A rental firm hires out driverless vehicles to warehouses for seasonal peaks. It needs a low-profile lifting AGV platform that drives under a loaded rack, lifts it and carries it away. The units go from site to site, are knocked by pallet trucks, and are looked after by staff with hand tools only. Scraped side parts and the battery must therefore be exchangeable on site.

In narrow aisles the rack must keep its heading while the vehicle turns beneath it. Each site has code labels on the floor and one under the middle of every rack. The vehicle must be able to read both.

| Need | Target or limit |
|---|---|
| Volume | 300 a year |
| Payload | 1,500 kg; centre of gravity up to 100 mm off the middle and, when lifted, 700 mm above the floor |
| Rack | 1,200 mm square, flat stiff underside 285 mm above the floor; corner legs 1,000 mm apart inside, open between |
| Gap under the rack when driving in | at least 15 mm |
| Rack feet when lifted | at least 30 mm clear, within 8 s |
| Length, width | at most 1,300 and 920 mm |
| Mass | at most 320 kg |
| Loaded speed | at least 1 m/s |
| Braking distance, loaded, from full speed | at most 0.7 m |
| Quarter turn of a loaded rack | at most 5 s |
| Floor sills | 4 mm, loaded, at 0.3 m/s |
| Running time | 6 h: a quarter loaded, a quarter empty, half standing |
| Existing chargers | 48 V; two sprung 8 mm pins, 23 mm apart, 134 mm above the floor |
| Push on either end panel | 400 N |
| Surroundings | indoors, dry, dusty, 5 to 40 °C |
| Safety | ISO 3691-4 |

# The design

## What the rack leaves us

The rack's underside at 285 mm, less the 15 mm gap, allows a lowered height of 270 mm. The plate must rise to at least 315 mm. I choose 260 mm lowered and a 60 mm stroke.

The payload weighs 14.7 kN. With about 110 kg of lifted machinery, the lift carries 15.8 kN. A load 100 mm off centre adds 14.7 kN × 0.1 m = 1.47 kN·m. Braking at 1.2 m/s² adds 1.8 kN at the load's centre of gravity, which is the worst case for the guides.

## Two choices that settle the layout

| Choice | Option | Result |
|---|---|---|
| Grip | Drive wheels fixed in the frame among castors | A wheel can hang over a hollow |
| | Sprung drive wheels | 1,820 kg stopping from 1 m/s in 0.7 m needs 1.3 kN; at a friction of 0.4 the springs must press with 3.25 kN, but a 320 kg robot weighs 3.14 kN and would lift itself |
| | **Rockers, each with a drive wheel and a front castor** | Grip rises with the load |
| Lift | Scissor, 300 mm arms starting 40 mm high | 15.8 kN × 297/40 = 117 kN of thrust |
| | Four corner screws | Open centre, but four nuts to keep in step and four sets of bearings |
| | **One hollow central screw with four guides** | One drive, open centre |

The hollow screw also saves height. The camera that reads the rack's label hangs 23 mm down inside it. Above a solid screw, the same camera would push the height to 283 mm.

## Rockers that share the weight

Each pin lies 175 mm ahead of the axle, midway between tyre and castor contact. The rear castors touch 453 mm behind the axle, so the two pins carry 453/628 = 72 % of the weight, about 6.2 kN each. A tyre gets about 3.2 kN. With the load off centre and braking, I allow 4.6 kN on a tyre and 5.1 kN on a front castor, so 9.7 kN on a pin.

The 25 mm pin bends between lug and bush: 4.85 kN × 17.5 mm = 85 N·m, or 56 MPa. The 12.7 mm cross beam takes 9.7 kN × 188 mm = 1.82 kN·m. That gives about 220 MPa at its cable slots without help from the floor plate, against 355.

The rockers swing 2.6° each way, 8 mm at the wheel. Rubber buffers end the downward travel. Upward, a steel bar stops the rocker's tail with the tyre still about 3.5 mm from its arch.

## Driving and stopping

A 1 kW motor gives 3.2 N·m × 20 × 0.9 = 57.6 N·m at each 200 mm wheel. Rolling at a coefficient of 0.02 takes 350 N, and accelerating at 0.3 m/s² takes 535 N: 44 N·m a wheel.

Braking at 1.2 m/s² takes 2.14 kN, or 107 N·m a wheel, inside the reducer's 120 N·m. It asks a friction of 2.14/6.4 = 0.33 before weight moves forward. With the load 100 mm aside, the lighter tyre needs an estimated 0.46. At the 0.4 used above it slips, so unless tests show more grip, loaded units must keep to 1 m/s and brake at 0.75 m/s², in 0.67 m.

The rear castors must stay down in a stop. With the load 100 mm ahead, 14.7 kN × 75 mm = 1.10 kN·m holds them, and 1.8 kN × 0.6 m = 1.08 kN·m lifts them. The frame's own weight is the margin.

## Lifting and turning through an open centre

The screw is 160 mm across with a 132 mm bore and a 10 mm lead. Its 600 W motor drives through 10:1 and a 20:100 tooth pair. At the screw, 1.91 × 50 × 0.89 − 8 = 77 N·m, which gives over 38 kN at 80 % efficiency.

An off-centre load presses the guide bushes, whose barrels are 58 mm apart, with 25 kN at each level. If they run dry at a friction of 0.3, that adds 15 kN, so 31 kN is needed. A ball screw runs back under load, so the motor has a brake.

Four 30 mm rods take the moment. In a stop it is 1.47 + 0.93 = 2.4 kN·m, or 0.6 kN·m a rod and about 230 MPa.

A slewing ring on the rising carriage turns the plate. A rack of 1,500 kg and 1.2 m square has 360 kg·m²; reaching 30°/s in 1 s takes 189 N·m plus friction. The 400 W motor gives 1.27 × 70 × 0.9 × 7 × 0.97 = 540 N·m.

## How 300 a year shapes the pieces

| Pieces | Material | Process, and what it asks |
|---|---|---|
| Floor, ribs, beam, lugs, bearing seat | S355 | Laser cut and welded; the lift's five registers are milled afterwards in one set-up |
| Rocker plates | S355 | Plasma cut; both bores milled after welding |
| Skirts | S235 | Laser cut; end bands rolled |
| Brackets for sensors and arches | S235 | Laser cut, bent |
| Lift plate; spreader | S355; 5052-H32 | Laser cut |
| Carriage | 6061-T6 | Routed from plate; about 7.5 kg, against 22 in steel |
| Guide posts; rods | 6061-T6; 42CrMo4 | Turned; rods ground and chromed |
| Pinions; lift gear | 16MnCr5; 42CrMo4 | Hobbed |
| Rims, hub covers; tyres | 6061-T6; polyurethane | Turned; cured on the rim |
| Large covers, ring guard | ABS | Vacuum formed, so walls lean |
| End panels; arches | PC-ABS; ABS | Injection moulded for bosses and ribs, or a flared lip; drafted |

Motors, reducers, screw, bearings, castors, battery, drives, controllers, lidars, cameras and safety edges are bought. The rear castors are rated 4.9 kN for 4.2 at worst, the front ones 6.9 for 5.1.

## Leads that move

No cable reaches the turning plate. The upper camera's lead hangs in a U inside the screw, and the home switch's in another beside the lift gearbox. Each bight rises by half the stroke. The turn motor's leads and the rockers' leads have slack loops. The main harness runs in holders on the gear lids, and no lead is fixed to an outer cover.

## Building it and mending it on site

Weld and machine the frame, then fit rear castors, front lidar and front panel. Pin in the finished rockers. Add the lift screw, electrics, guides and lift drive, then carriage and slewing ring. Arches, skirts, rear panel, battery, covers and plate close it.

A side skirt comes off with two screws. An end skirt comes off with four, its bumper with it, once the side skirt that hides the bumper's plug is off; welded on, it could not be changed on site. With the lift down, the low cover slides forward after six. The battery then leaves sideways once its four screws are out, but only with the lift raised. The isolator's key then comes out, and a loose forked prop, still to be added to the robot's kit, must keep the plate off people's hands. It is 170 mm tall and stands astride a rocker on its two pivot lugs: 135 + 170 = 305 mm, against 307 under the raised plate. Should the lift's brake let go, it carries the 1.1 kN of lifted machinery. If the battery has failed, fused extension leads must let the spare one raise the lift; reach to the plugs under the lowered plate has to be tried. Four M10 threads in the plate take eye bolts for loading.

## Check against the brief

| Target | Verdict |
|---|---|
| 300 a year | The processes suit it; the welding, machining and assembly hours have to be worked out |
| 1,500 kg, 100 mm off centre | Met by calculation: 31 kN needed, 38 rated |
| Gap under rack | Met: 25 mm |
| Feet clear, lift time | 35 mm with the rack level; with the load 100 mm off centre, rods, bushes and tyres let the low side sag by an estimated 4 mm, so to be tested; if under 30 mm is left, the stroke must grow. Time met: 60 mm at 10 mm/s is 6 s |
| Length, width | Met: 1,146 mm over bumpers, 821 over arches; it swings within 0.6 m of its centre, the legs stand at 0.71 |
| Mass | To be weighed: 250 kg planned, the parts add up to about 285 |
| Speed | Met: 1.2 m/s, or 1 m/s loaded unless tests show more grip; the motors allow 3,000/20 × 0.628 m = 94 m/min, or 1.57 m/s |
| Braking distance | 1.2²/2.4 = 0.6 m, or 0.67 m from 1 m/s at the gentler braking; to be tested on dusty floors |
| Quarter turn | Met: about 4 s with ramps |
| 4 mm sills | To be tested |
| 6 h | To be tested: 1,920 Wh allows 320 W; I estimate 240 |
| Charger, labels | Contacts at 134 mm and 23 mm pitch, as asked, but their 8 mm cups leave the 8 mm pins no clearance and must be bored wider. One camera down, one up; label size to be asked of the buyer, then reading tried |
| 400 N push | Missed at both panels' top corners: two posts sharing a lower push reach 128 MPa, but one alone takes 400 N × 160 mm = 64 N·m at the rear, about 430 against 355, and about 390 at the front. Posts must be stiffened; panels to be tested |
| Dust, temperature | To be tested |
| ISO 3691-4 | Missed without a safety lidar at the tail and safety sensors for the flanks; the rest to be tested |
| Exchange with hand tools | Met for side skirts, for end skirts with their bumpers, for covers (the tall one once the rear lidar is out), for arches with their stays once the covers and side skirts are off, and, with the prop, for a battery that can still raise the lift; missed for a failed battery with the lift down |

Weak spots:

- The rear lidar is no safety device, so reversing is held to 0.05 m/s. Yet a turning rack's corners sweep at 0.85 m × 0.52 rad/s = 0.44 m/s behind it and past the flanks, where the covers hide a strip from both lidars, so a safety lidar must replace it and further safety sensors must watch the flanks; room for them all has to be worked out.
- A robot that stops with its rear castors against a 4 mm sill and its load 100 mm aft may not restart: 7.2 kN × 0.50 = 3.6 kN, and the capped drives give 2.4.
- The motors' peak is 150 N·m a wheel, more than the 120 N·m for which the reducers are rated. The wheels also brake through them, so the drives are capped at 120 N·m. That leaves 2.4 kN at a sill, where even a centred load asks 4.8 kN × 0.50 = 2.4 kN at the rear castors and 6.2 kN × 0.43 = 2.7 kN at the front ones, and may not restart. The controls must then let it back off and retake the sill at 0.3 m/s, where ½ × 1,785 × 0.3² = 80 J meet a climb of 7.2 kN × 4 mm = 29 J; the shock's loss has to be worked out.
- The end skirts' free tips will bend in a hard side knock, so each needs a further tab behind it.

## A blind tail, blind flanks and a dead battery

The model that follows doesn't have the safety lidar, the flank sensors, the extension leads, the prop, the stiffer posts, the wider cups and the skirts' further tabs yet. All of them hold up its release.

design.py (build123d, millimetres) builds the pieces and their assembly, and ends with product, the parts list, where each made piece names the folder of its shop programs. Its other words: bodies: what moves as one, the first standing still; joins: how the copies of a body hold; joints: a tree, each at 0 in the pose drawn; stops: copies that meet at the end of a range; couples: gears, screws, belts and cables; rolls: how it runs on the floor; cables: drawn only; order: each copy with the way it comes from, and how far; show: about six seconds of the product at work; along: threaded on before the wire is fixed; carries: the load of its use; yearly: how many are made in a year; spec: the ratings, loads, sizes and flows of such a product; drives: what moves each axis; tools: tool points with their payload. Part 1 of 5:

FILE: design.py
"""Low-profile lifting AGV for 1500 kg: two driven wheels on rockers, a hollow ball screw lift and a turning plate.

The origin is on the floor between the drive wheels. The socket end (rear) faces -y, the low end (front) +y.
"""

import functools
import math
from collections import defaultdict, namedtuple

from build123d import *


def sind(angle):
    return math.sin(math.radians(angle))


def cosd(angle):
    return math.cos(math.radians(angle))


def tand(angle):
    return math.tan(math.radians(angle))


def circle_of(diameter, count, start=0):
    return [(diameter / 2 * cosd(start + 360 * k / count), diameter / 2 * sind(start + 360 * k / count)) for k in range(count)]


def grid_of(across, along):
    return [(i * across / 2, j * along / 2) for j in (-1, 1) for i in (1, -1)]


SIDES = (1, -1)  # right, left
ENDS = (0, 180)  # rear, front
CLEAR = {3: 3.4, 4: 4.5, 5: 5.5, 6: 6.6, 8: 9, 10: 11}  # ISO 273 clearance holes
PITCH = {3: 0.5, 4: 0.7, 5: 0.8, 6: 1, 8: 1.25, 10: 1.5, 12: 1.75}
SINK = 2.24  # ISO 10642 head, in screw diameters
LEAD_IN, DRAFT, SHUT_OFF = 0.5, 1, 3
THIN, SHEET, HEAVY, RIB_T, PAD_T, THICK = 2.28, 3.04, 4.76, 6.35, 9.53, 12.7  # stock sheet and plate

# Outline of the body at the skirt
HALF_W, HALF_L = 410, 557
END_R, END_ANGLE, END_FLAT = 700, 27.3, 4
NOSE_R, FACET_ANGLE, FLANK_R = 40, 54, 50
END_CENTRE = END_R - HALF_L
NOSE_X = END_R * sind(END_ANGLE) + END_FLAT * cosd(END_ANGLE) + NOSE_R * (sind(FACET_ANGLE) - sind(END_ANGLE))
NOSE_Y = HALF_L - END_R * (1 - cosd(END_ANGLE)) - END_FLAT * sind(END_ANGLE) - NOSE_R * (cosd(END_ANGLE) - cosd(FACET_ANGLE))
FACET = (HALF_W - NOSE_X - FLANK_R * (1 - sind(FACET_ANGLE))) / cosd(FACET_ANGLE)
SIDE_Y = NOSE_Y - FACET * sind(FACET_ANGLE) - FLANK_R * cosd(FACET_ANGLE)

# Skirts and bumpers
FLOOR_Z, BELT_Z = 25, 71
SKIRT_T, SKIRT_END, SKIRT_GAP = HEAVY, 345, 0.5
SKIRT_TOP = BELT_Z - SKIRT_GAP
BUMPER_W, BUMPER_H, BUMPER_TURN_R, BUMPER_X = 16, 22, 35, 389.5
SKIRT_NOTCH_X = 379  # the bumper turns in under the end skirt from here
SKIRT_TAB, SKIRT_TAB_X, SKIRT_TAB_ANGLE, SKIRT_TAB_PLAY = (20, 67), 365, 10, 0.1  # flat tabs behind the end skirts, on the facets and on the round
SIDE_SCREW_Y, SIDE_SCREW_PITCH, SKIRT_SCREW_Z, COVER_SCREW_Z = 198, 30, 57, 82.5
SCREW_PAIR = [(u * SIDE_SCREW_PITCH / 2, 0) for u in SIDES]
BRACKET_L, BRACKET_TOE, BRACKET_BACK, BRACKET_FOOT, BRACKET_TOP, BRACKET_SCREW_X = 50, 381, 397, 6, 92, 388.5

# Covers
WALL, LEAN, SEAM = 3, 4, 1.5
SHOULDER_Z, SHOULDER_LEAN, SHOULDER_R, COVER_TOP, TOP_R = 203, 33, 20, 235, 6
LEDGE_Z, LEDGE_Y, LEDGE_R, LEDGE_LEAN, LEDGE_BLEND, LEDGE_EDGE = 197, 450, 1880, 32, 6, 5
DECK_Z, DECK_EDGE, BROW_R, BROW_BLEND = 183, 5.5, 138, 15
HUMP, HUMP_R, HUMP_LEAN, HUMP_BLEND = [(392, 110), (360, 238), (60, 468)], 60, 25, 5
OPENING = (511, 501, 66)  # the ring guard rises through it
TOOL_Z = 55  # the forming tools reach down to here
ARCH_IN, ARCH_OUT, ARCH_PROUD, ARCH_FUNNEL = 112, 124, 0.5, (10, 6)
ARCH_X, STAY_IN, STAY_OUT, STAY_SLOPE, STAY_TOE, STAY_FOOT, STAY_SCREW, STAY_PITCH = 380, 111.5, 126, 15, 404.5, 32, (397, 140), 16
COVER_PAD, COVER_HOLE = (50, 16), 10
LEDGE_SCREW, DECK_SCREW, DECK_PAD_D = (105, -504), (168, 499), 22
DECK_TAB, COVER_PLAY = (36, 20), 0.2  # the formed cover's wall varies
DECK_TAB_Z = DECK_Z - 2 * WALL - COVER_PLAY - RIB_T
LIDAR_Y, LIDAR_D, LIDAR_TOP, LIDAR_BASE, LIDAR_SCREWS, LIDAR_NECK = -479, 48, 228, (60, 56), (46, 42), (30, 14)
SCANNER_Y, SCANNER_Z, SCANNER_BODY, SCANNER_D, SCANNER_TOP, SCAN_Z, SCANNER_SCREWS = 478, 123, (80, 80, 50), 70, 218, 190, (40, 36)  # front lidar

# End panels; places on them are (angle from the centre line, radius from the end's centre)
PANEL_FOOT_X, PANEL_SLANT, PANEL_CORNER, PANEL_GAP = 339, 7, 10, 0.5
PANEL_LAP, PANEL_LAP_TOP, PANEL_LAP_RUN, JOGGLE_Y = 10, 130, 32, -465  # behind the cover
PANEL_RIB, PANEL_RIB_DRAFT, LOW_RIB, HIGH_RIB = (1.8, 12), 0.6, (78, 25), (168, 17)  # root and depth; height and angle to each side
PANEL_POST, PANEL_POST_X, PANEL_POST_Y, PANEL_POST_HOLE, PANEL_SCREW_ZS = (22, 136), 321, -456, 5.5, (80, 126)
PANEL_BOSS_D, PANEL_PILOT = 9, 3.5
REAR_PANEL_TOP, FRONT_PANEL_TOP = 191, 175
RECESS_DRAFT, RECESS_Y, RECESS_R = 2, -560, 7
RECESS = [(69, 111), (190, 111), (190, 139), (313, 139), (313, 186), (69, 186)]
STOP_RECESS = [(208, 126), (312, 126), (312, 170), (208, 170)]  # front panel
CONSOLE, STOP_FLOOR, STEP_X = (10.8, 679), (21.5, 673), 203
STOP_U, REAR_STOP_Z, FRONT_STOP_Z, STOP_HOLE = 37, 162.5, 148, 22.5
OVAL_U, OVAL, OVAL_T = -15, (50, 24), 2
CONSOLE_Z, CONSOLE_PLATE, CONSOLE_T = 148.5, (112, 67), 1.52
BUTTONS, BUTTON_HOLE = [(-32, 17.5), (-3, 17.5), (26, 17.5)], 16.5
PORT, PORT_HOLE = (25, -16), 22.5
DISPLAY_BODY = (96, 54, 24)
SOCKET_Y, SOCKET_Z, SOCKET_SEAT, SOCKET_FLANGE, SOCKET_MOUTH = -545, 134, (118, 92), (106, 80, 12), (84, 59)
SOCKET_THROAT, SOCKET_BODY, SOCKET_BLOCK, SOCKET_SCREWS = (50, 30, 15), (78, 56), (62, 40, 33), (93, 48)
CONTACT_PITCH, CONTACT_CUP = 23, 12
CONTACT_FLATS, BARRIER = (12, 4), (2, 12, 16)
LIGHT_ANGLE, LIGHT_Z, LIGHT, LIGHT_FLANGE, LIGHT_DEEP, BOARD_T = 22.6, 103.5, (110, 26), 33, 8, 1.6
LIGHT_STAND, LIGHT_SCREWS = 13, 94
DEPTH_Z, DEPTH_SEAT, DEPTH_VIEW, DEPTH_SCREWS = 125, (112, 38), (62, 14), 78

# Welded frame
FLOOR_TOP, RIB_TOP = FLOOR_Z + RIB_T, 100
LONG_RIB_X, INNER_RIB_YS, REAR_RIB_Y, FRONT_RIB_X, FRONT_RIB_TOP, FRONT_STAY = 140, (-195, 147), -340, 184, 107, 34
LIMIT_Y = INNER_RIB_YS[1] - RIB_T / 2
BAY_X = LONG_RIB_X - RIB_T / 2
FRONT_RIB_DIP = (432, 95)  # leads cross it from here forward
BEAM_END, BEAM_LOW, BEAM_SHOULDER, BEAM_SLOPE = 372, 56, 76, 35
CABLE_WAY, CABLE_WAY_Z, LONG_RIB_WAYS, FRONT_RIB_WAYS, BEAM_WAYS = (56, 30), 62, (-285,), (220, 300, 380, 460), (-80, 0, 80)
WHEEL_WELL_X, WHEEL_WELL_Y = 322, 105
SEAT_OD, SEAT_ID, SEAT_ARM, SEAT_SPOKE, SEAT_PAD, SEAT_GAP, SEAT_SPAN, SEAT_RIB_TOP = 224, 158, 120, 64, 100, 22, 200, 64
SEAT_SINK, SEAT_CLAMPS, REGISTER_PLAY = 2, (244, 108), 0.15
SEAT_T = THICK - SEAT_SINK
CHEEK_X, CASTOR_PAD_END = 81, -480

# Castors
REAR_CASTOR, FRONT_CASTOR = (162, -425), (275, 372)
Castor = namedtuple("Castor", "d trail track tread height well")
SMALL_CASTOR, LARGE_CASTOR = Castor(75, 28, 38, 24, RIB_TOP, 154), Castor(100, 24, 38, 26, 125, 168)  # rear, front
CASTOR_PLATE, CASTOR_PLATE_T, CASTOR_BOLTS = 100, 7, 80

# Rockers. The pin lies midway between the tyre and the front castor, lengthwise and across, so that each takes half of its load.
# With 1500 kg a tyre carries 3.2 kN, a front castor 3.1 and a rear one 2.4; 100 off centre and braking, 4.6, 5.1 and 4.2 at most.
# Braking at 1.2 m/s2 asks a friction of 0.31; 0.38 with the load 100 aft, and 0.46 of the lighter tyre with it 100 aside. With it 100 ahead the rear castors still stay down.
AXLE_Z, PIVOT_Y, ROCKER_X, ROCKER_T, ROCKER_SWING = 100, 175, 330, 19.05, 2.6
ROCKER_MID = ROCKER_X + ROCKER_T / 2
ROCKER_BACK, ROCKER_CHIN, ROCKER_TAIL, ROCKER_BELLY, GUSSET = 40, (46, 4), 15, 14, (95, 22)
ROCKER_EYE, BOSS_D, BOSS_HOLE, BOSS_L, BOSS_FLANGE, BOSS_PCD, PIVOT_PLAY = 144, 41.97, 42, 46, (66, 6), 54, 0.35
Bush = namedtuple("Bush", "bore outside length flange t")
BOSS_SEAT = ROCKER_T + 2
PIVOT_X = ROCKER_X + BOSS_SEAT - BOSS_L / 2
PIVOT_BUSH, BUSH_TIGHT = Bush(25, 28, 21.5, 35, 1.5), 0.05
LUG_GAP = BOSS_L + 2 * (PIVOT_BUSH.t + PIVOT_PLAY)
LUG_FOOT, LUG_HEAD, LUG_TOP, TIE_Y = 62, 56, 135, 22
PIN_D, PIN_GROOVE, PIN_SLOT, PIN_OUT, PIN_LEAD = 24.97, 19, 4, 7.5, (0.6, 1.5)
KEEPER, KEEPER_SCREWS, KEEPER_SCREW_Z = (44, 22), 26, 22
BUFFER_D, BUFFER_H, BUFFER_YS, BUFFER_SQUEEZE = 20, 15, (-128, 286), 1.5
STOP_BAR, STOP_POSTS, STOP_POST_L = (66, 22), 42, 81  # the tail meets this steel bar while the tyre is still 3.4 from its arch
STOP_BAR_Z = FLOOR_TOP + STOP_POST_L

# Drive wheels
WHEEL_D, WHEEL_W, RIM_D, SIPES = 200, 55, 162, 48
HUB_COVER_D, HUB_COVER_T, WHEEL_PCD, WHEEL_SCREWS, PLUG_PITCH = 156, 8, 130, 12, 55
RIM_WEB, RIM_WEB_BORE, REDUCER_D, REDUCER_PCD, REDUCER_SCREWS, WHEEL_RATIO = 6, 100, 144, 120, 6, 20
RIM_GROOVE, RIM_GROOVE_ZS = (5, 1.5), (-10, -40)  # they key the tyre
# Servo motors: flange, length, pilot, bolt circle, screw, shaft, shaft length
WHEEL_SERVO = (80, 160, 70, 90, 6, 19, 35)
LIFT_SERVO = (60, 152, 50, 70, 5, 14, 30)
TURN_SERVO = (60, 132, 50, 70, 5, 14, 30)
# Right-angle gearboxes; collar and end are the shaft's, from the output face
Gearbox = namedtuple("Gearbox", "width height input pilot pcd screw shaft collar end key")
LIFT_FRAME, TURN_FRAME = Gearbox(60, 78, 42, 40, 52, 5, 16, 5, 35, (5, 25)), Gearbox(80, 145, 46, 60, 70, 6, 22, 4, 40, (6, 32))

# Plate and turntable
HEIGHT, STROKE, OVERRUN = 260, 60, 2
PLATE_W, PLATE_L, PLATE_NOSE, PLATE_FLANK_Y, PLATE_R = 772, 1030, (322, 426), 332, 20
PLATE_BORE, PLATE_CHAMFER, PLATE_EDGE, WINDOW, WINDOW_Y = 294, 4, 2, (100, 70), 383
PLATE_PCD, PLATE_SCREWS, OUTER_SCREWS = 420, 8, (396, 596)
SPREADER_D = 460
SPREADER_Z = HEIGHT - THICK - RIB_T
SLEW_ID, SLEW_RACE, SLEW_OD, SLEW_H, SLEW_STEP, SLEW_PCD, SLEW_SCREWS = 320, 384, 450, 30, 6, 345, 12
TURN_MODULE, SLEW_TEETH, TURN_TEETH, TURN_RATIO, TURN_ANGLE, TURN_SINK = 3, 154, 22, 70, -43, 6
DOWEL, DOWEL_ANGLE, DOWEL_SLOT = (8, 24), 264, 12
TURN_CENTRES = TURN_MODULE * (SLEW_TEETH + TURN_TEETH) / 2
TURN_AT = (TURN_CENTRES * cosd(TURN_ANGLE), TURN_CENTRES * sind(TURN_ANGLE))
CENTRE_COVER_D, CENTRE_COVER_T, CENTRE_PCD, CENTRE_POST = 316, 4, 270, 30
CAMERA_WINDOW, CAMERA_SCREWS = 40, 56
GUARD, GUARD_H, GUARD_WALL, GUARD_T, GUARD_DRAFT, GUARD_R, GUARD_GAP = (500, 490, 60), 74, 2.25, 2.25, 2, 6, 3
GUARD_POST, GUARD_SCREWS, GUARD_NOTCH = 35, (452, 248), (72, 17)

# Lift
CARRIAGE_T, CARRIAGE_R, CARRIAGE_BORE = 19.05, 45, 192
CARRIAGE_TOP = SPREADER_Z - SLEW_H - SLEW_STEP
CARRIAGE_Z = CARRIAGE_TOP - CARRIAGE_T
CARRIAGE = [(240, 145), (90, 200), (-90, 200), (-240, 145), (-240, -145), (-90, -200), (240, -235)]
BEARING_ID, BEARING_OD, BEARING_H, BEARING_RACE, BEARING_PCI, BEARING_PCO, BEARING_SCREWS, BORE_SINK = 90, 210, 25, 147.5, 112, 187, 12, 8.6
BEARING_Z = FLOOR_TOP + SEAT_T
GEAR_Z, GEAR_W, GEAR_BORE, GEAR_LAND, GEAR_RECESS = BEARING_Z + BEARING_H, 20, 76, 136, 2
LIFT_MODULE, GEAR_TEETH, LIFT_TEETH, LIFT_RATIO = 2.5, 100, 20, 10
LIFT_CENTRES = LIFT_MODULE * (GEAR_TEETH + LIFT_TEETH) / 2
PINION_W, HUB_WALL, LIFT_HUB, BACKLASH = 22, 7, 10.5, 0.25
SCREW_D, SCREW_LEAD, SCREW_BORE, SCREW_FLANGE, SCREW_TOP = 160, 10, 132, 12, 230
SCREW_Z = GEAR_Z + GEAR_W - GEAR_RECESS
NUT_D, NUT_L, NUT_FLANGE, NUT_FLANGE_T, NUT_PILOT, NUT_PILOT_H, NUT_PCD, NUT_SCREWS = 192, 64, 232, 16, 180, 6, 214, 8
CARRIER_H = 30  # the nut hangs this far under the carriage: at the upper stop 6 of the screw are still left above it
NUT_Z = CARRIAGE_Z - CARRIER_H
TURN_HUB = CARRIAGE_T + SLEW_STEP - TURN_SINK - TURN_FRAME.collar
MOUNT, MOUNT_SCREWS, MOUNT_HOLE, SPACER_D, SPACER_L = (130, 62), (110, 40), 8, 15.875, 59.5
MOUNT_Z = FLOOR_TOP + SPACER_L
GUIDES, GUIDE_BUSH = (400, 176), Bush(30, 34, 16, 42, 2)
POST_D, POST_BORE, POST_FOOT, POST_PCD, POST_SCREWS, POST_NECK = 55, 43, (88, 10), 74, 4, 72
ROD_D, ROD_FLANGE, ROD_SINK, ROD_PCD, ROD_SCREWS = 29.95, (60, 10), 8, 46, 6
ROD_TOP, ROD_L = CARRIAGE_Z + ROD_SINK - ROD_FLANGE[1], POST_NECK + 2 * GUIDE_BUSH.t + STROKE + 2 * OVERRUN
POST_TOP = ROD_TOP - OVERRUN - GUIDE_BUSH.t
HOME_AT, SWITCH_GAP, LIMIT_PLATE, LIMIT_SCREWS, LIMIT_SCREW_Z, LIMIT_SLOT = (-150, -152), 2, (56, 76, 182), 26, 88, (16.5, 12.5)
VANE_AT, VANE_L, VANE_GAP = (-14, 124), 75, 1  # the narrow vane passes closer to its switch than a broad face
# The top switch loses the vane's tip at the end of the stroke; the bottom switch finds the lower edge of the nut's flange at its start
LIMIT_HOLES = [(VANE_AT[0], CARRIAGE_Z - VANE_L + STROKE), (-VANE_AT[0], NUT_Z - NUT_FLANGE_T)]
LID_POST, LID_GAP, LID_SCREWS, MAST_AT = 70, 3, [(120, 125), (120, -170)], (-27, 14)

# Electrics. Cases are (width, length, height), with a screw in an ear at each end
BATTERY, BATTERY_Y, BATTERY_SCREWS, BATTERY_FOOT, BATTERY_NOTCH = (350, 182, 140), 343, (326, 158), 4, 24
BATTERY_PLUG, BATTERY_PLUG_AT, HANDLE, HANDLE_AT = (12, 36, 24), (-46, 92), (28, 96, 8), (16, 122)
DRIVE, CONTACTOR, FUSE, BUS, CONVERTER, SOUNDER = (76, 130, 40), (46, 76, 58), (40, 96, 32), (50, 110, 34), (80, 120, 36), (48, 72, 30)
MODULE, BRAKE_BATTERY = (36, 76, 30), (60, 130, 44)
DRIVES_AT = [(257, 248, 90), (-257, 248, 90), (-205, -250, 0), (284, -285, 90)]  # x, y and turn: right wheel, left wheel, lift, turntable
CONTACTORS_AT, MAIN_FUSE_AT, BRANCH_FUSES_AT = [(98, -268, 0), (-42, -268, 0)], (122, 226, 90), (45, -268, 0)  # drives, charging
BUS_AT, CONVERTER_AT, SOUNDER_AT = (-102, -268, 0), (-315, -250, 0), (-280, -135, 0)
PRECHARGE_AT, DIODES_AT, BRAKE_BATTERY_AT = (3, -268, 0), (182, -272, 0), (0, 217, 90)
TRAY, TRAY_Y, TRAY_POST, TRAY_SCREWS = (460, 104), -398, 10, (444, 76)
TRAY_Z = RIB_TOP + PAD_T + TRAY_POST
NAVIGATOR, NAVIGATOR_X, SAFETY, SAFETY_X = (150, 100, 42), -132, (100, 100, 42), 158
BOARD, BOARD_X, BOARD_POST, BOARD_PLUG_H = (130, 84), 25, 8, 7
BOARD_MOUNTS = [(x, y) for y in (-37, 37) for x in (-60, 0, 60)]
BOARD_PLUGS = {"supply": (-49, 30), "sounder": (-25, 30), "coil": (-13, 30), "top limit": (13, 30), "bottom limit": (25, 30), "home": (37, 30), "mode": (49, 30),
               "lamp 1": (-13, -30), "lamp 2": (-37, -30), "lamp 3": (-49, -30), "lamp 4": (-25, -30), "navigator": (18, -30), "drives": (30, -30), "battery": (42, -30)}
EAR, CASE_BASE, PLUG_H = 12, 3, 8
HOLDER, CLIP, LOOP_T = (25, 12, 56), (14, 10, 14), 1.2  # loops for the harness and for single leads
LID_TRUNK_X, LID_HOLDER_YS, FRONT_HOLDER_YS, FRONT_TRUNK_Z = 128, (-120, 0, 100), (330, 420), 120
MOTOR_HOLDER_X, BEAM_HOLDER_X, REAR_HOLDER_XS, REAR_TRUNK_Z, TRAY_HOLDER_XS = 240, 70, (-60, 70), 90, (-190, -75, 125, 190)
HOME_LOOP_W, HOME_LOOP_Y, HOME_CLIP_Y, CAMERA_LOOP_Y = 36, -150, -168, 36  # service loops of the home switch and the upper camera
BRIDGE_Y, BRIDGE_WEB, BRIDGE_HEAD, BRIDGE_NOSE, BRIDGE_TOE = SOCKET_Y + SOCKET_BLOCK[2], 90, 232, -450, -416
BRIDGE_HOLES = [(25, -428), (-25, -428), (0, LIDAR_Y - 6)]  # the last is reached through the lidar's hole
BRIDGE_TOP = LEDGE_Z - WALL - COVER_PLAY
CRADLE_W, CRADLE_H, STAND_L, STAND_FOOT, STAND_TOP, STAND_SCREWS = 126, 32, 56, 28, 114, (162, 30)
SCAN_DIP, TILT_Z, TILT_SCREWS, TILT_SLOT = 1, 101, 36, (9.5, 5.5)  # the safety lidar is set this many degrees nose down
STAND_Y = SCANNER_Y - (DECK_Z - TILT_Z) * tand(SCAN_DIP)


# ---------------------------------------------------------------- helpers

def track(start, heading, steps):
    """A wire of straights (a length) and left turns (radius, angle)."""
    edges, at = [], Vector(start)
    for step in steps:
        way = Vector(cosd(heading), sind(heading))
        if isinstance(step, tuple):
            radius, turn = step
            centre = at + Vector(-way.Y, way.X) * radius
            mid, end = (centre + (at - centre).rotate(Axis.Z, a) for a in (turn / 2, turn))
            edges.append(Edge.make_three_point_arc(at, mid, end))
            heading += turn
        else:
            end = at + way * step
            edges.append(Edge.make_line(at, end))
        at = end
    return Wire(edges)


def end_steps(inset, facet=FACET, flank=None):
    """Round one end of the body, from flank to flank."""
    corner = [END_FLAT, (NOSE_R - inset, FACET_ANGLE - END_ANGLE), facet, (flank or FLANK_R - inset, 90 - FACET_ANGLE)]
    return [*corner[::-1], (END_R - inset, 2 * END_ANGLE), *corner]


def plan(inset, z=0):
    return Face(track((inset - HALF_W, -SIDE_Y, z), -90, [*end_steps(inset), 2 * SIDE_Y] * 2))


def inset_at(z, depth=0):
    return (z - BELT_Z) * tand(LEAN) + depth / cosd(LEAN)


def creases(part, above):
    """The sharp edges above a height."""
    sides = defaultdict(list)
    for face in part.faces():
        for edge in face.edges():
            sides[edge].append(face)
    return [e for e, f in sides.items() if len(f) == 2 and (e @ 0.5).Z > above and f[0].normal_at(e @ 0.5).get_angle(f[1].normal_at(e @ 0.5)) > 3]


def slab(x0, x1, y0, y1, z0, z1):
    return Solid.make_box(x1 - x0, y1 - y0, z1 - z0, Plane((x0, y0, z0)))


def rod(d, z0, z1, at=(0, 0)):
    return Solid.make_cylinder(d / 2, z1 - z0, Plane((*at, z0)))


def outline(points, radius=0, grow=0):
    """A face with rounded corners."""
    with BuildSketch(mode=Mode.PRIVATE) as sketch:
        Polygon(*points, align=None)
        if radius:
            fillet(sketch.vertices(), radius)
        if grow:
            offset(amount=grow, kind=Kind.INTERSECTION)
    face = sketch.face()
    return face if face.normal_at().Z > 0 else -face


def box_of(size, at=(0, 0)):
    (w, h), (x, y) = size[:2], at
    return [(x - w / 2, y - h / 2), (x + w / 2, y - h / 2), (x + w / 2, y + h / 2), (x - w / 2, y + h / 2)]


def turned(profile):
    """A solid of revolution about z, from (radius, z) points."""
    return Solid.revolve(Face(Wire.make_polygon([(r, 0, z) for r, z in profile])), 360, Axis.Z)


def holes(places, d, z0, z1):
    return [rod(d, z0, z1, at) for at in places]


def countersinks(places, screw, z, depth, way=1):
    """Clearance holes with 90 degree countersinks in the face at z, which looks toward way."""
    r, big = CLEAR[screw] / 2, SINK * screw / 2
    hole = turned([(0, z), (big, z), (r, z - way * (big - r)), (r, z - way * depth), (0, z - way * depth)])
    return [Pos(*at) * hole for at in places]


def counterbores(places, screw, head, z, sink, depth, way=1):
    r = CLEAR[screw] / 2
    hole = turned([(0, z), (head / 2, z), (head / 2, z - way * sink), (r, z - way * sink), (r, z - way * depth), (0, z - way * depth)])
    return [Pos(*at) * hole for at in places]


def gear_face(module, teeth):
    """Involute teeth of 20 degrees; the first one points along x."""
    pitch = module * teeth / 2
    base, tip, root = pitch * cosd(20), pitch + module, pitch - 1.25 * module
    involute = lambda r: math.tan(a := math.acos(min(base / r, 1))) - a
    half = lambda r: (math.pi * module / 2 - BACKLASH) / (2 * pitch) + involute(pitch) - involute(r)
    start, edges = max(base, root), []
    for k in range(teeth):
        at = lambda r, side, k=k: Vector(r, 0).rotate(Axis.Z, 360 * k / teeth + side * math.degrees(half(r)))
        for side in SIDES:
            edges.append(Edge.make_three_point_arc(*(at(r, side) for r in (start, (start + tip) / 2, tip))))
            if start > root:
                edges.append(Edge.make_line(at(root, side), at(start, side)))
        edges += [Edge.make_line(at(tip, -1), at(tip, 1)), Edge.make_line(at(root, 1), at(root, -1, k + 1))]
    face = Face(Wire(edges))
    return face if face.normal_at().Z > 0 else -face


def station(angle, radius, z, lean=0):
    """A plane on the rear end that looks outward, with its y up."""
    out = Vector(sind(angle), -cosd(angle))
    return Plane(Vector(0, END_CENTRE, z) + out * radius, (cosd(angle), sind(angle), 0), out * cosd(lean) + Vector(0, 0, sind(lean)))


def on_floor(floor, side, z):
    return station(side * floor[0], floor[1], z)


def light_plane(side):
    return station(side * LIGHT_ANGLE, END_R - inset_at(LIGHT_Z), LIGHT_Z, LEAN)


def flank_plane(side, y, z=COVER_SCREW_Z):
    """A plane on the leaning side of the covers."""
    return Plane((side * (HALF_W - inset_at(z)), y, z), (0, side, 0), (side * cosd(LEAN), 0, sind(LEAN)))


def axle_plane(side, x, y=0, z=AXLE_Z):
    return Plane((side * x, y, z), (0, side, 0), (side, 0, 0))


def along_y(face, y0, y1):
    """A face drawn in x and z, drawn out along y."""
    return Solid.extrude(Plane.XZ.offset(-y0) * face, (0, y1 - y0, 0))


def standing(at, z=FLOOR_TOP):
    x, y, turn = at
    return Pos(x, y, z) * Rot(0, 0, turn)


def ears(case, at=(0, 0, 0)):
    x, y, turn = at
    return [(x + u, y + v) for u, v in circle_of(case[1] - EAR, 2, 90 + turn)]


def shifted(places, x, y):
    return [(x + u, y + v) for u, v in places]


# ---------------------------------------------------------------- skin

@functools.cache
def hull(depth):
    """The full-height body, depth under its outer face."""
    crease = SHOULDER_Z - depth * (sind(LEAN) + sind(SHOULDER_LEAN)) / (1 + cosd(SHOULDER_LEAN - LEAN))
    with BuildPart(mode=Mode.PRIVATE) as body:
        extrude(plan(inset_at(TOOL_Z, depth), TOOL_Z), crease - TOOL_Z, taper=LEAN)
        extrude(plan(inset_at(crease, depth), crease), COVER_TOP - depth - crease, taper=SHOULDER_LEAN)
        fillet(body.edges().filter_by_position(Axis.Z, crease - 0.01, crease + 0.01), SHOULDER_R - depth)
        fillet(body.edges().group_by(Axis.Z)[-1], TOP_R - depth)
    return body.part


@functools.cache
def tall_body(depth):
    """The hull with the lidar's ledge cut into its rear end."""
    foot, z, axis = depth * tand(45 - LEDGE_LEAN / 2) - LEDGE_Y, LEDGE_Z - depth, Axis((0, LEDGE_R - LEDGE_Y, 0), (0, 0, 1))
    with BuildSketch(Plane.YZ, mode=Mode.PRIVATE) as ledge:
        Polygon((foot, z), (foot + 60 * tand(LEDGE_LEAN), z + 60), (foot - 200, z + 60), (foot - 200, z), align=None)
        fillet(ledge.vertices().group_by(Axis.Y)[0].sort_by(Axis.X)[-1], LEDGE_BLEND + depth)
    with BuildPart(mode=Mode.PRIVATE) as body:
        add(hull(depth))
        add(Solid.revolve(ledge.sketch.face(), 40, axis).rotate(axis, -20), mode=Mode.SUBTRACT)
        fillet(creases(body.part, DECK_Z), LEDGE_EDGE - depth)
    return body.part


@functools.cache
def low_body(depth):
    """The low deck with the hump over the turntable and a brow over each wheel."""
    deck, foot = DECK_Z - depth, outline(both_sides([(HUMP[0][0], -150), *HUMP]), HUMP_R, -depth / cosd(HUMP_LEAN))
    with BuildPart(mode=Mode.PRIVATE) as body:
        extrude(Pos(0, 0, DECK_Z - 10) * foot, HEIGHT - DECK_Z + 10, taper=HUMP_LEAN)
        with BuildSketch(Plane.YZ) as brow:
            with Locations((0, AXLE_Z)):
                Circle(BROW_R - depth)
            with Locations((0, deck)):
                Rectangle(2 * HALF_L + 40, deck - TOOL_Z, align=(Align.CENTER, Align.MAX))
            fillet([v for v in brow.vertices() if abs(v.Y - deck) < 0.01 and abs(v.X) < BROW_R], BROW_BLEND + depth)
        extrude(amount=HALF_W + 10, both=True)
        fillet([e for e in creases(body.part, deck - 1) if (at := e @ 0.5).Z < HEIGHT - 1 and abs(at.X) < HALF_W and abs(at.Y) < HALF_L], HUMP_BLEND + depth)
        add(hull(depth), mode=Mode.INTERSECT)
        fillet(creases(body.part, deck - 1), DECK_EDGE - depth)
    return body.part


def panel_edge(z, wider=0):
    return PANEL_FOOT_X + wider - (z - BELT_Z) * tand(PANEL_SLANT), z


def both_sides(half):
    return [*half, *[(-x, z) for x, z in half[::-1]]]


def panel_face(top, grow=0, low=FLOOR_Z):
    """An end panel's face in x and z; it runs on below the skirt's edge."""
    return outline(both_sides([panel_edge(low), panel_edge(top)]), PANEL_CORNER, grow)


def panel_outline(top):
    """As trimmed, with its two laps."""
    laps = outline(both_sides([panel_edge(FLOOR_Z, PANEL_LAP), panel_edge(PANEL_LAP_TOP, PANEL_LAP), panel_edge(PANEL_LAP_TOP + PANEL_LAP_RUN), panel_edge(top)]), PANEL_CORNER)
    return laps & outline(box_of((2 * HALF_W, 400), (0, BELT_Z + 200)))


def cover(body, way, panel_top):
    """The trimmed shell that both covers start from; way is the end that it covers."""
    y0, y1 = sorted((way * SEAM / 2, way * (HALF_L + 10)))
    with BuildPart(mode=Mode.PRIVATE) as shell:
        add(body(0) & slab(-HALF_L, HALF_L, y0, y1, BELT_Z, HEIGHT))
        add(body(WALL), mode=Mode.SUBTRACT)
        with BuildSketch(Plane.XY.offset(SHOULDER_Z)):
            RectangleRounded(*OPENING)
        extrude(amount=HEIGHT - SHOULDER_Z, mode=Mode.SUBTRACT)
        add(along_y(panel_face(panel_top, PANEL_GAP), way * (SIDE_Y + 40), way * (HALF_L + 10)), mode=Mode.SUBTRACT)
        for side in SIDES:
            add(axle_plane(side, ARCH_X - 10) * rod(2 * (ARCH_OUT + PANEL_GAP), 0, 50), mode=Mode.SUBTRACT)
            add([flank_plane(side, way * SIDE_SCREW_Y) * rod(COVER_HOLE, -2 * WALL, WALL, at) for at in SCREW_PAIR], mode=Mode.SUBTRACT)
    return shell.part


LEDGE_HOLES, LIDAR_HOLES = [(side * LEDGE_SCREW[0], LEDGE_SCREW[1]) for side in SIDES], shifted(grid_of(*LIDAR_SCREWS), 0, LIDAR_Y)
DECK_HOLES = [(side * DECK_SCREW[0], DECK_SCREW[1]) for side in SIDES]
LIDAR_WINDOW = outline(box_of((LIDAR_BASE[0] + 4, LIDAR_BASE[1] + 4), (0, LIDAR_Y)), 10)
SOCKET_WINDOW = outline(box_of((SOCKET_BODY[0] + 1, SOCKET_BODY[1] + 1), (0, SOCKET_Z)), 5)
DEPTH_WINDOW = outline(box_of(DEPTH_VIEW, (0, DEPTH_Z)), 5)


def scanner_window():
    """Opens the hump's nose up to its top, so that the low cover slides off over the lidar."""
    r = SCANNER_D / 2 + 4
    with BuildSketch(mode=Mode.PRIVATE) as window:
        with Locations((0, SCANNER_Y)):
            Circle(r)
            Rectangle(2 * r, r + 7, align=(Align.CENTER, Align.MAX))
        fillet(window.vertices().group_by(Axis.Y)[0], 8)
    return window.face()


def make_tall_cover():
    with BuildPart() as part:
        add(cover(tall_body, -1, REAR_PANEL_TOP))
        with BuildSketch(Plane.XY.offset(LEDGE_Z - 2 * WALL)):
            add(LIDAR_WINDOW)
            with Locations(*LEDGE_HOLES):
                Circle(CLEAR[5] / 2)  # room for the cover to grow
        extrude(amount=20, mode=Mode.SUBTRACT)
    return part.part


def make_low_cover():
    with BuildPart() as part:
        add(cover(low_body, 1, FRONT_PANEL_TOP))
        extrude(Pos(0, 0, DECK_Z - 2 * WALL) * scanner_window(), HEIGHT - DECK_Z, mode=Mode.SUBTRACT)
        add(holes(DECK_HOLES, COVER_HOLE, DECK_Z - 2 * WALL, DECK_Z + 1), mode=Mode.SUBTRACT)
    return part.part


def make_deck_pad():
    """Bonded under the low deck, so that the screw's head lies below the lidar's fan."""
    with BuildPart() as part:
        with BuildSketch():
            Circle(DECK_PAD_D / 2)
            Circle(CLEAR[5] / 2, mode=Mode.SUBTRACT)  # room for the cover to grow
        extrude(amount=WALL)
    return part.part


def make_cover_pad():
    """Bonded inside a cover, so that the screws' heads lie below its face."""
    with BuildPart() as part:
        with BuildSketch():
            RectangleRounded(*COVER_PAD, 2)
            with GridLocations(SIDE_SCREW_PITCH, 0, 2, 1):
                Circle(CLEAR[4] / 2, mode=Mode.SUBTRACT)
        extrude(amount=WALL)
    return part.part


def pocket(points, radius=RECESS_R):
    """A drafted prism that runs into the rear end along y."""
    with BuildPart(mode=Mode.PRIVATE) as prism:
        extrude(Plane.ZX.offset(RECESS_Y) * outline([(z, x) for x, z in points], radius), 110, taper=RECESS_DRAFT)
    return prism.part


def console_room():
    """All that lies in front of the two stepped floors of a rear recess."""
    y_at = lambda floor, x: END_CENTRE - (floor[1] - x * sind(floor[0])) / cosd(floor[0])
    points = [(40, RECESS_Y), (340, RECESS_Y), (340, y_at(STOP_FLOOR, 340)), (STEP_X + 1, y_at(STOP_FLOOR, STEP_X + 1)), (STEP_X, y_at(CONSOLE, STEP_X)), (40, y_at(CONSOLE, 40))]
    return Solid.extrude(outline(points), (0, 0, HEIGHT))


@functools.cache
def panel_body(depth, rear):
    """The end of the body with a panel's recesses sunk into it, joggled back behind the cover at each side."""
    size, z = (SOCKET_SEAT, SOCKET_Z) if rear else (DEPTH_SEAT, DEPTH_Z)
    recess = pocket(RECESS if rear else STOP_RECESS) & console_room()
    seat = pocket(box_of(size, (0, z)), 14) & slab(-HALF_W, HALF_W, RECESS_Y, SOCKET_Y, 0, HEIGHT)
    if depth:
        recess, seat = (offset(room, depth, kind=Kind.ARC, mode=Mode.PRIVATE).solid() for room in (recess, seat))
    with BuildPart(mode=Mode.PRIVATE) as body:
        extrude(plan(inset_at(0, depth)), HEIGHT, taper=LEAN)
        face = panel_face(HEIGHT + 20, (-SIDE_Y - JOGGLE_Y) * tand(SHUT_OFF) - depth, -20)
        extrude(Plane.XZ.offset(SIDE_Y) * face, 10 - RECESS_Y - SIDE_Y, taper=SHUT_OFF, mode=Mode.INTERSECT)
        extrude(plan(inset_at(0, depth + WALL + PANEL_GAP)), HEIGHT, taper=LEAN)
        add([recess, recess.mirror(Plane.YZ), seat], mode=Mode.SUBTRACT)
    return body.part


def light_window(side):
    """A lens's window in x and z, as seen along y."""
    ends = [light_plane(side).from_local_coords((u * LIGHT[0] / 2, 0, -(LIGHT[0] / 2) ** 2 / (2 * END_R) - w)).X for u in SIDES for w in (0, WALL)]
    return outline(box_of((max(ends) - min(ends) + 1.6, LIGHT[1] + 1), ((max(ends) + min(ends)) / 2, LIGHT_Z - WALL * sind(LEAN) / 2)), 2.5)


def rib_tip(z):
    """How far from the end's centre a panel's rib ends."""
    return END_R - inset_at(z, WALL) - PANEL_RIB[1]


def panel_rib(z, angle):
    root, deep = PANEL_RIB
    half, axis = lambda u: root / 2 - (deep - u) * tand(PANEL_RIB_DRAFT), Axis((0, END_CENTRE, 0), (0, 0, 1))
    section = outline([(END_CENTRE - rib_tip(z) - u, z + side * half(u)) for u, side in ((0, -1), (deep + 1, -1), (deep + 1, 1), (0, 1))])
    return Solid.revolve(Plane.YZ * section, 2 * angle, axis).rotate(axis, -angle)


PANEL_SEAT = Plane.XZ.offset(-PANEL_POST_Y)
PANEL_HOLES = [(side * PANEL_POST_X, z) for side in SIDES for z in PANEL_SCREW_ZS]


def panel_bosses(rear):
    """Each takes a thread-forming screw, and is cored down to the wall."""
    long, slope = 30, tand(PANEL_RIB_DRAFT)
    r, mouth = PANEL_BOSS_D / 2, PANEL_PILOT / 2
    boss = turned([(mouth, 0), (r, 0), (r + long * slope, long), (mouth - long * slope, long)])
    right = (Part() + [PANEL_SEAT * Pos(PANEL_POST_X, z) * boss for z in PANEL_SCREW_ZS]) & panel_body(WALL / 2, rear)
    return [right, right.mirror(Plane.YZ)]


def moulded_panel(rear):
    """A panel as it leaves the mould, before it is drilled."""
    windows = [*map(light_window, SIDES), *([display_window(), SOCKET_WINDOW] if rear else [DEPTH_WINDOW])]
    with BuildPart(mode=Mode.PRIVATE) as shell:
        add(panel_body(0, rear) & along_y(panel_outline(REAR_PANEL_TOP if rear else FRONT_PANEL_TOP), RECESS_Y, -SIDE_Y - 40))
        add(panel_body(WALL, rear), mode=Mode.SUBTRACT)
        add([along_y(window, RECESS_Y, -SIDE_Y) for window in windows], mode=Mode.SUBTRACT)
        add([*panel_bosses(rear), *(panel_rib(*rib) for rib in ([LOW_RIB] if rear else [LOW_RIB, HIGH_RIB]))])
    return shell.part


def stop_places(z):
    return [on_floor(STOP_FLOOR, side, z).location * Pos(side * STOP_U, 0) for side in SIDES]


def beside_stop(side, z):
    return on_floor(STOP_FLOOR, side, z).location * Pos(side * OVAL_U, 0)


FRONT_FITTINGS = [(beside_stop(-1, FRONT_STOP_Z), PORT_HOLE), (beside_stop(1, FRONT_STOP_Z), BUTTON_HOLE)]  # battery isolator, brake release


def display_window():
    ends = [on_floor(CONSOLE, -1, CONSOLE_Z).from_local_coords((u * DISPLAY_BODY[0] / 2, 0, -w)).X for u in SIDES for w in (0, WALL)]
    return outline(box_of((max(ends) - min(ends) + 1, DISPLAY_BODY[1] + 1), ((max(ends) + min(ends)) / 2, CONSOLE_Z)), 3.5)


def socket_plane():
    return Plane.XZ.offset(-SOCKET_Y).shift_origin((0, SOCKET_Y, SOCKET_Z))


def make_rear_panel():
    with BuildPart() as part:
        add(moulded_panel(True))
        add([place * rod(STOP_HOLE, -2 * WALL, 1) for place in stop_places(REAR_STOP_Z)], mode=Mode.SUBTRACT)
        with BuildSketch(on_floor(CONSOLE, 1, CONSOLE_Z)):
            with Locations(*BUTTONS):
                Circle(BUTTON_HOLE / 2)
            with Locations(PORT):
                Circle(PORT_HOLE / 2)
        extrude(amount=2 * WALL, both=True, mode=Mode.SUBTRACT)
        with BuildSketch(socket_plane()):
            with Locations(*grid_of(*SOCKET_SCREWS)):
                Circle(CLEAR[3] / 2)
        extrude(amount=2 * WALL, both=True, mode=Mode.SUBTRACT)
    return part.part


def make_front_panel():
    with BuildPart() as part:
        add(moulded_panel(False))
        add([place * rod(STOP_HOLE, -2 * WALL, 1) for place in stop_places(FRONT_STOP_Z)], mode=Mode.SUBTRACT)
        add([place * rod(d, -2 * WALL, 1) for place, d in FRONT_FITTINGS], mode=Mode.SUBTRACT)
        with BuildSketch(Plane.XZ.offset(-SOCKET_Y)):
            with Locations((0, DEPTH_Z)):
                with GridLocations(DEPTH_SCREWS, 0, 2, 1):
                    Circle(CLEAR[3] / 2)
        extrude(amount=2 * WALL, both=True, mode=Mode.SUBTRACT)
    return part.part


def arch_body(depth):
    """The right flank, depth under the arch's face, with a funnel round the wheel."""
    x, sleeve, lip = HALF_W + ARCH_PROUD - depth, ARCH_IN + depth, -ARCH_FUNNEL[1] - depth / 2
    shoulder, deep = x - inset_at(SHOULDER_Z), HALF_W - ARCH_X + depth
    flank = [(ARCH_X - 30, 0), (x, 0), (x, BELT_Z), (shoulder, SHOULDER_Z), (shoulder - (HEIGHT - SHOULDER_Z) * tand(SHOULDER_LEAN), HEIGHT), (ARCH_X - 30, HEIGHT)]
    funnel = [(0, -deep), (sleeve - (deep + lip) * tand(DRAFT), -deep), (sleeve, lip), (sleeve + (1 - lip) * ARCH_FUNNEL[0] / (1 + ARCH_FUNNEL[1]), 1), (0, 1)]
    return along_y(outline(flank), -ARCH_OUT - 40, ARCH_OUT + 40) - (axle_plane(1, HALF_W) * turned(funnel) & arch_room(ARCH_X - depth))


def arch_room(x):
    """What lies outside x and above the arch's drafted lower ends."""
    return along_y(outline([(x, FLOOR_Z + (HALF_W - x) * tand(SHUT_OFF)), (HALF_W + 10, FLOOR_Z - 10 * tand(SHUT_OFF)), (HALF_W + 10, HEIGHT), (x, HEIGHT)]), -HALF_W, HALF_W)


def make_wheel_arch():
    with BuildPart() as part:
        add(arch_body(0) & axle_plane(1, HALF_W) * rod(2 * ARCH_OUT, -50, 10) & arch_room(ARCH_X))
        add(arch_body(WALL), mode=Mode.SUBTRACT)
    return part.part


STAY_HOLES = [(STAY_SCREW[0], way * STAY_SCREW[1] + u * STAY_PITCH / 2) for way in SIDES for u in SIDES]


def make_arch_stay():
    """A horseshoe on two bent feet; the arch's sleeve is bonded to it all round."""
    x, y, knee = ARCH_X - HEAVY / 2, STAY_SCREW[1], FLOOR_TOP + 3 * HEAVY
    flank = [(y + STAY_FOOT / 2, knee), (STAY_OUT * cosd(STAY_SLOPE), AXLE_Z + STAY_OUT * sind(STAY_SLOPE))]
    with BuildPart() as part:
        with BuildSketch(Plane.YZ.offset(ARCH_X)):
            add(outline(both_sides(flank)))
            with Locations((0, AXLE_Z)):
                Circle(STAY_OUT)
                Circle(STAY_IN, mode=Mode.SUBTRACT)
            Rectangle(2 * HALF_W, 2 * knee, mode=Mode.SUBTRACT)
        extrude(amount=-HEAVY)
        for way in SIDES:
            with BuildSketch(Plane.XZ.offset(way * y)):
                add(folded([(x, knee), (x, FLOOR_TOP + HEAVY / 2), (STAY_TOE, FLOOR_TOP + HEAVY / 2)], HEAVY))
            extrude(amount=STAY_FOOT / 2, both=True)
        add(holes(STAY_HOLES, CLEAR[5], FLOOR_TOP, FLOOR_TOP + HEAVY), mode=Mode.SUBTRACT)
    return part.part


def skirt_holes(way):
    return shifted(SCREW_PAIR, way * SIDE_SCREW_Y, SKIRT_SCREW_Z)


def side_skirt(way):
    """Lies in x (along the body, from the axle) and y (height); its outer face is the top one."""
    with BuildPart(mode=Mode.PRIVATE) as part:
        with BuildSketch():
            add(outline([(0, FLOOR_Z), (way * SKIRT_END, FLOOR_Z), (way * SKIRT_END, SKIRT_TOP), (0, SKIRT_TOP)]))
            with Locations((0, AXLE_Z)):
                Circle(ARCH_OUT + SKIRT_GAP, mode=Mode.SUBTRACT)
        extrude(amount=SKIRT_T)
        add(countersinks(skirt_holes(way), 5, SKIRT_T, SKIRT_T), mode=Mode.SUBTRACT)
    return part.part


def make_side_skirt():
    return side_skirt(1)


def make_mirrored_side_skirt():
    with BuildPart() as part:
        add(mirror(side_skirt(1), Plane.YZ, mode=Mode.PRIVATE))
    return part.part


# Where the rear end skirt is screwed on, at ground level: two places on its round, two on its facets
SKIRT_SEATS = [station(side * SKIRT_TAB_ANGLE, END_R, 0) for side in SIDES] + [
    Plane((side * SKIRT_TAB_X, (SKIRT_TAB_X - NOSE_X) * tand(FACET_ANGLE) - NOSE_Y, 0), (cosd(FACET_ANGLE), side * sind(FACET_ANGLE), 0), (side * sind(FACET_ANGLE), -cosd(FACET_ANGLE), 0))
    for side in SIDES]


def make_end_skirt():
    """A rolled band round the rear end, which also carries the bumper. Its screws lie above the bumper."""
    with BuildPart() as part:
        extrude(plan(0, FLOOR_Z), SKIRT_TOP - FLOOR_Z)
        extrude(plan(THIN, FLOOR_Z), SKIRT_TOP - FLOOR_Z, mode=Mode.SUBTRACT)
        add(slab(-HALF_L, HALF_L, -SKIRT_END - SKIRT_GAP, HALF_L, 0, HEIGHT), mode=Mode.SUBTRACT)
        for side in SIDES:
            notch = Plane((side * SKIRT_NOTCH_X, (SKIRT_NOTCH_X - NOSE_X) * tand(FACET_ANGLE) - NOSE_Y, FLOOR_Z), (side * cosd(FACET_ANGLE), sind(FACET_ANGLE), 0))
            add(notch * slab(0, 120, -50, 50, 0, BUMPER_H + SKIRT_GAP), mode=Mode.SUBTRACT)
        add([seat * rod(CLEAR[5], -2 * THIN, 1, (0, SKIRT_SCREW_Z)) for seat in SKIRT_SEATS], mode=Mode.SUBTRACT)
    return part.part

def make_bumper():
    """A rubber safety edge with a switch strip in its hollow, bent round the end skirt."""
    facet = (BUMPER_X - NOSE_X - BUMPER_TURN_R * (1 - sind(FACET_ANGLE))) / cosd(FACET_ANGLE)
    tail = NOSE_Y - facet * sind(FACET_ANGLE) - BUMPER_TURN_R * cosd(FACET_ANGLE) - SKIRT_END - SKIRT_GAP
    start = (-BUMPER_X, -SKIRT_END - SKIRT_GAP, FLOOR_Z)
    with BuildPart() as part:
        with BuildSketch(Plane(start, (-1, 0, 0), (0, 1, 0))) as section:
            Rectangle(BUMPER_W, BUMPER_H, align=Align.MIN)
            fillet(section.vertices().group_by(Axis.X)[-1], 7)
        sweep(path=track(start, -90, [tail, *end_steps(0, facet, BUMPER_TURN_R), tail]))
    return part.part


def bracket_section():
    """In x and z: a foot on the floor, an upright face for the skirt and a leaning one for the cover's pad."""
    face, step = HALF_W - SKIRT_T, BELT_Z - 2
    lean = lambda z: HALF_W - inset_at(z, 2 * WALL)
    return [(BRACKET_TOE, FLOOR_TOP), (face, FLOOR_TOP), (face, step - 2), (lean(step), step), (lean(BRACKET_TOP), BRACKET_TOP), (BRACKET_BACK - 1.5, BRACKET_TOP),
            (BRACKET_BACK, step), (BRACKET_BACK, FLOOR_TOP + BRACKET_FOOT), (BRACKET_TOE, FLOOR_TOP + BRACKET_FOOT)]


def make_cover_bracket():
    with BuildPart() as part:
        add(along_y(outline(bracket_section()), -BRACKET_L / 2, BRACKET_L / 2))
        add(holes([(BRACKET_SCREW_X, u) for u, _ in SCREW_PAIR], CLEAR[5], FLOOR_TOP, FLOOR_TOP + BRACKET_FOOT), mode=Mode.SUBTRACT)
        add([axle_plane(1, HALF_W, 0, SKIRT_SCREW_Z) * hole for hole in holes(SCREW_PAIR, 5, -16, 0)], mode=Mode.SUBTRACT)
        add([flank_plane(1, 0) * hole for hole in holes(SCREW_PAIR, 4, -16, 0)], mode=Mode.SUBTRACT)
    return part.part


# ---------------------------------------------------------------- panel fittings

CONTACTS = [(side * CONTACT_PITCH / 2, 0) for side in SIDES]


def socket_funnel(depth):
    """The funnel that leads the charger's plug onto the contacts, or its back."""
    top, throat = SOCKET_FLANGE[2], -SOCKET_THROAT[2]
    with BuildPart(mode=Mode.PRIVATE) as funnel:
        for z in (top - depth, throat - depth):
            with BuildSketch(Plane.XY.offset(z)):
                RectangleRounded(*(low + (high - low) * (z - throat) / (top - throat) + 2.3 * depth for low, high in zip(SOCKET_THROAT, SOCKET_MOUTH)), 2 + depth)
        loft()
    return funnel.part


def socket_face():
    """The flange, and all that is hollow in it from outside."""
    (w, h, t), throat = SOCKET_FLANGE, -SOCKET_THROAT[2]
    flat, high = CONTACT_FLATS[0] / 2 + 0.1, CONTACT_FLATS[1] - 0.3
    with BuildPart(mode=Mode.PRIVATE) as flange:
        with BuildSketch():
            RectangleRounded(w, h, 11)
        extrude(amount=t, taper=DRAFT)
        fillet(flange.edges().group_by(Axis.Z)[-1], 4)
    cup = turned([(0, -SOCKET_BLOCK[2]), (3.2, -SOCKET_BLOCK[2]), (3.3, throat - CONTACT_CUP), (7.15, throat - CONTACT_CUP), (7.3, throat + WALL), (0, throat + WALL)])
    cup -= [along_y(outline([(side * x, throat - CONTACT_CUP + z) for x, z in ((flat, 0), (10, 0), (10, high), (flat + high * tand(DRAFT), high))]), -10, 10) for side in SIDES]
    with BuildPart(mode=Mode.PRIVATE) as hollow:
        add(socket_funnel(0))
        add(holes(CONTACTS, 19.5, throat, throat + WALL), mode=Mode.SUBTRACT)  # collars keep a finger off the contacts
        add([Pos(*at) * cup for at in CONTACTS])
    return flange.part, hollow.part


def make_socket_body():
    """Its z points out of the panel. Behind it, a collar bears on the lidar bridge, and a fin stands between the two lugs."""
    (w, h, t), (flange, hollow), back, wall = SOCKET_FLANGE, socket_face(), -SOCKET_BLOCK[2], 2.5
    with BuildPart() as part:
        add(flange)
        with BuildSketch():
            RectangleRounded(w - 2 * wall, h - 2 * wall, 11 - wall)
        extrude(amount=t - wall, taper=DRAFT, mode=Mode.SUBTRACT)
        with BuildSketch(Plane.XY.offset(back)):
            RectangleRounded(*SOCKET_BLOCK[:2], 5)
        extrude(amount=-back - 6, taper=-DRAFT)
        with BuildSketch(Plane.XY.offset(back)):
            RectangleRounded(SOCKET_BLOCK[0] - 3, SOCKET_BLOCK[1] - 3, 3.5)
        extrude(amount=-back - 6, taper=DRAFT, mode=Mode.SUBTRACT)
        with BuildSketch(Plane.XY.offset(back - BARRIER[2])):
            with Locations((0, (BARRIER[1] - SOCKET_BLOCK[1]) / 2 + 0.5)):
                Rectangle(*BARRIER[:2])
        extrude(amount=BARRIER[2] - back - SOCKET_THROAT[2], taper=-DRAFT * 0.55)
        add(socket_funnel(wall))
        add([Pos(*at) * turned([(0, back), (9.4, back), (9.75, -SOCKET_THROAT[2]), (0, -SOCKET_THROAT[2])]) for at in CONTACTS])
        for x, y in grid_of(*SOCKET_SCREWS):
            with BuildSketch():
                with Locations((x + math.copysign(1, x), y)):
                    SlotCenterToCenter(2, 5.6)
            extrude(amount=t - wall, taper=-DRAFT)
        add([hollow, *(Pos(*at) * Solid.make_cone(1.2, 1.1, 8.5) for at in grid_of(*SOCKET_SCREWS))], mode=Mode.SUBTRACT)
    return part.part


CONTACT = [(0, -22), (2.4, -22), (3, -21.4), (3, -2.5), (2.3, -1.8), (2.3, 0), (6.5, 0), (7, 0.5), (7, 11.5), (6.5, 12), (0, 12)]
CUP = [(0, 12), (4.8, 12), (4, 11.2), (4, 4), (0, 4 - 4 / tand(70))]


def make_socket_contact():
    """A cup for the charger's sprung 8 mm pin, keyed by two flats. On its M6 stud the cable's lug is clamped between two nuts, not against the plastic."""
    with BuildPart() as part:
        add(turned(CONTACT))
        add(turned(CUP), mode=Mode.SUBTRACT)
        with BuildSketch():
            Rectangle(CONTACT_PITCH, CONTACT_PITCH)
            Rectangle(CONTACT_FLATS[0], CONTACT_PITCH, mode=Mode.SUBTRACT)
        extrude(amount=CONTACT_FLATS[1], mode=Mode.SUBTRACT)
    return part.part


LUG_L, LUG_W, LUG_T, LUG_TUBE, LUG_BARREL = 26, 11, 2, 6.8, 9


def make_cable_lug():
    """The palm lies on z = 0; the wire leaves along x."""
    end = LUG_L - LUG_W / 2
    with BuildPart() as part:
        with BuildSketch():
            Circle(LUG_W / 2)
            Rectangle(LUG_W / 2 + 0.1, LUG_W, align=(Align.MIN, Align.CENTER))
            Circle(6.4 / 2, mode=Mode.SUBTRACT)
        extrude(amount=LUG_T)
        for x, wide, high, corner in ((LUG_W / 2, LUG_W, LUG_T, 0.4), (end - LUG_BARREL, LUG_TUBE, LUG_TUBE, LUG_TUBE / 2 - 0.02)):
            with BuildSketch(Plane.YZ.offset(x)):
                RectangleRounded(wide, high, corner, align=(Align.CENTER, Align.MIN))
        loft()
        barrel = Plane.YZ.offset(end - LUG_BARREL) * Pos(0, LUG_TUBE / 2)
        add(barrel * (rod(LUG_TUBE, 0, LUG_BARREL) - rod(LUG_TUBE - 2, 0, LUG_BARREL)))
    return part.part


def make_button_plate():
    with BuildPart() as part:
        with BuildSketch():
            RectangleRounded(*CONSOLE_PLATE, 5)
            with Locations(*BUTTONS):
                Circle(BUTTON_HOLE / 2, mode=Mode.SUBTRACT)
            with Locations(PORT):
                Circle(PORT_HOLE / 2, mode=Mode.SUBTRACT)
        extrude(amount=CONSOLE_T)
    return part.part


def make_oval_cap():
    with BuildPart() as part:
        with BuildSketch():
            SlotOverall(*OVAL)
        extrude(amount=OVAL_T)
    return part.part


def lens_solid():
    """Its z points out of the panel; the flange bears on the panel's inside."""
    radius = END_R - inset_at(LIGHT_Z)
    drum = lambda depth: Solid.make_cylinder(radius - depth, 100, Plane((0, -50, -radius), z_dir=(0, 1, 0)))
    block = lambda w, h: extrude(Pos(0, 0, -LIGHT_DEEP) * outline(box_of((w, h)), 2.5), LIGHT_DEEP + 1, taper=1, mode=Mode.PRIVATE)
    return (block(*LIGHT) & drum(0)) + (block(LIGHT[0] - 8, LIGHT_FLANGE) & drum(WALL)), block(LIGHT[0] - 6, LIGHT[1] - 5) & drum(2.5)


LIGHT_HOLES = [(u * LIGHT_SCREWS / 2, 0) for u in SIDES]


def make_lens():
    body, room = lens_solid()
    with BuildPart() as part:
        add(body)
        add(room, mode=Mode.SUBTRACT)
        add([Pos(*at, -LIGHT_STAND) * Solid.make_cone(2.8, 2.95, LIGHT_STAND - WALL) for at in LIGHT_HOLES])  # bosses for the board
        add([Pos(*at, -LIGHT_STAND) * Solid.make_cone(1.2, 1.1, 8.5) for at in LIGHT_HOLES], mode=Mode.SUBTRACT)
    return part.part


LIGHT_BOARD = (LIGHT[0] - 2, LIGHT_FLANGE - 2)


def make_light_board():
    with BuildPart() as part:
        with BuildSketch():
            Rectangle(*LIGHT_BOARD)
            with Locations(*LIGHT_HOLES):
                Circle(3.2 / 2, mode=Mode.SUBTRACT)
        extrude(amount=BOARD_T)
    return part.part


STOP_RISE, STOP_NECK, STOP_BLOCK = 30, 15, 12


def make_stop_body():
    with BuildPart() as part:
        add(turned([(0, -STOP_NECK), (11, -STOP_NECK), (11, 0), (14.5, 0), (14.5, 8), (13.5, 9), (7, 9), (7, -2), (9, -2), (9, -9), (0, -9)]))
    return part.part


def make_stop_ring():
    with BuildPart() as part:
        add(rod(26, 9, 15) - rod(14, 9, 15))
    return part.part


def make_stop_head():
    with BuildPart() as part:
        add(rod(31, 19, STOP_RISE))
        fillet(part.edges().group_by(Axis.Z)[-1], 5)
        add([rod(20, 15, 19), rod(14, -2, 15), rod(17.8, -5, -2)])  # the plunger is captive in the body
        add(turned([(0, STOP_RISE - 1), (5, STOP_RISE - 1), (7, STOP_RISE), (0, STOP_RISE)]), mode=Mode.SUBTRACT)
    return part.part


def make_stop_contacts():
    with BuildPart() as part:
        add(slab(-15, 15, -10, 10, -STOP_NECK - STOP_BLOCK, -STOP_NECK))
    return part.part


def nut(d, flats, height):
    with BuildPart(mode=Mode.PRIVATE) as part:
        with BuildSketch():
            RegularPolygon(flats / 2, 6, major_radius=False)
            Circle(d / 2, mode=Mode.SUBTRACT)
        extrude(amount=height)
    return part.part
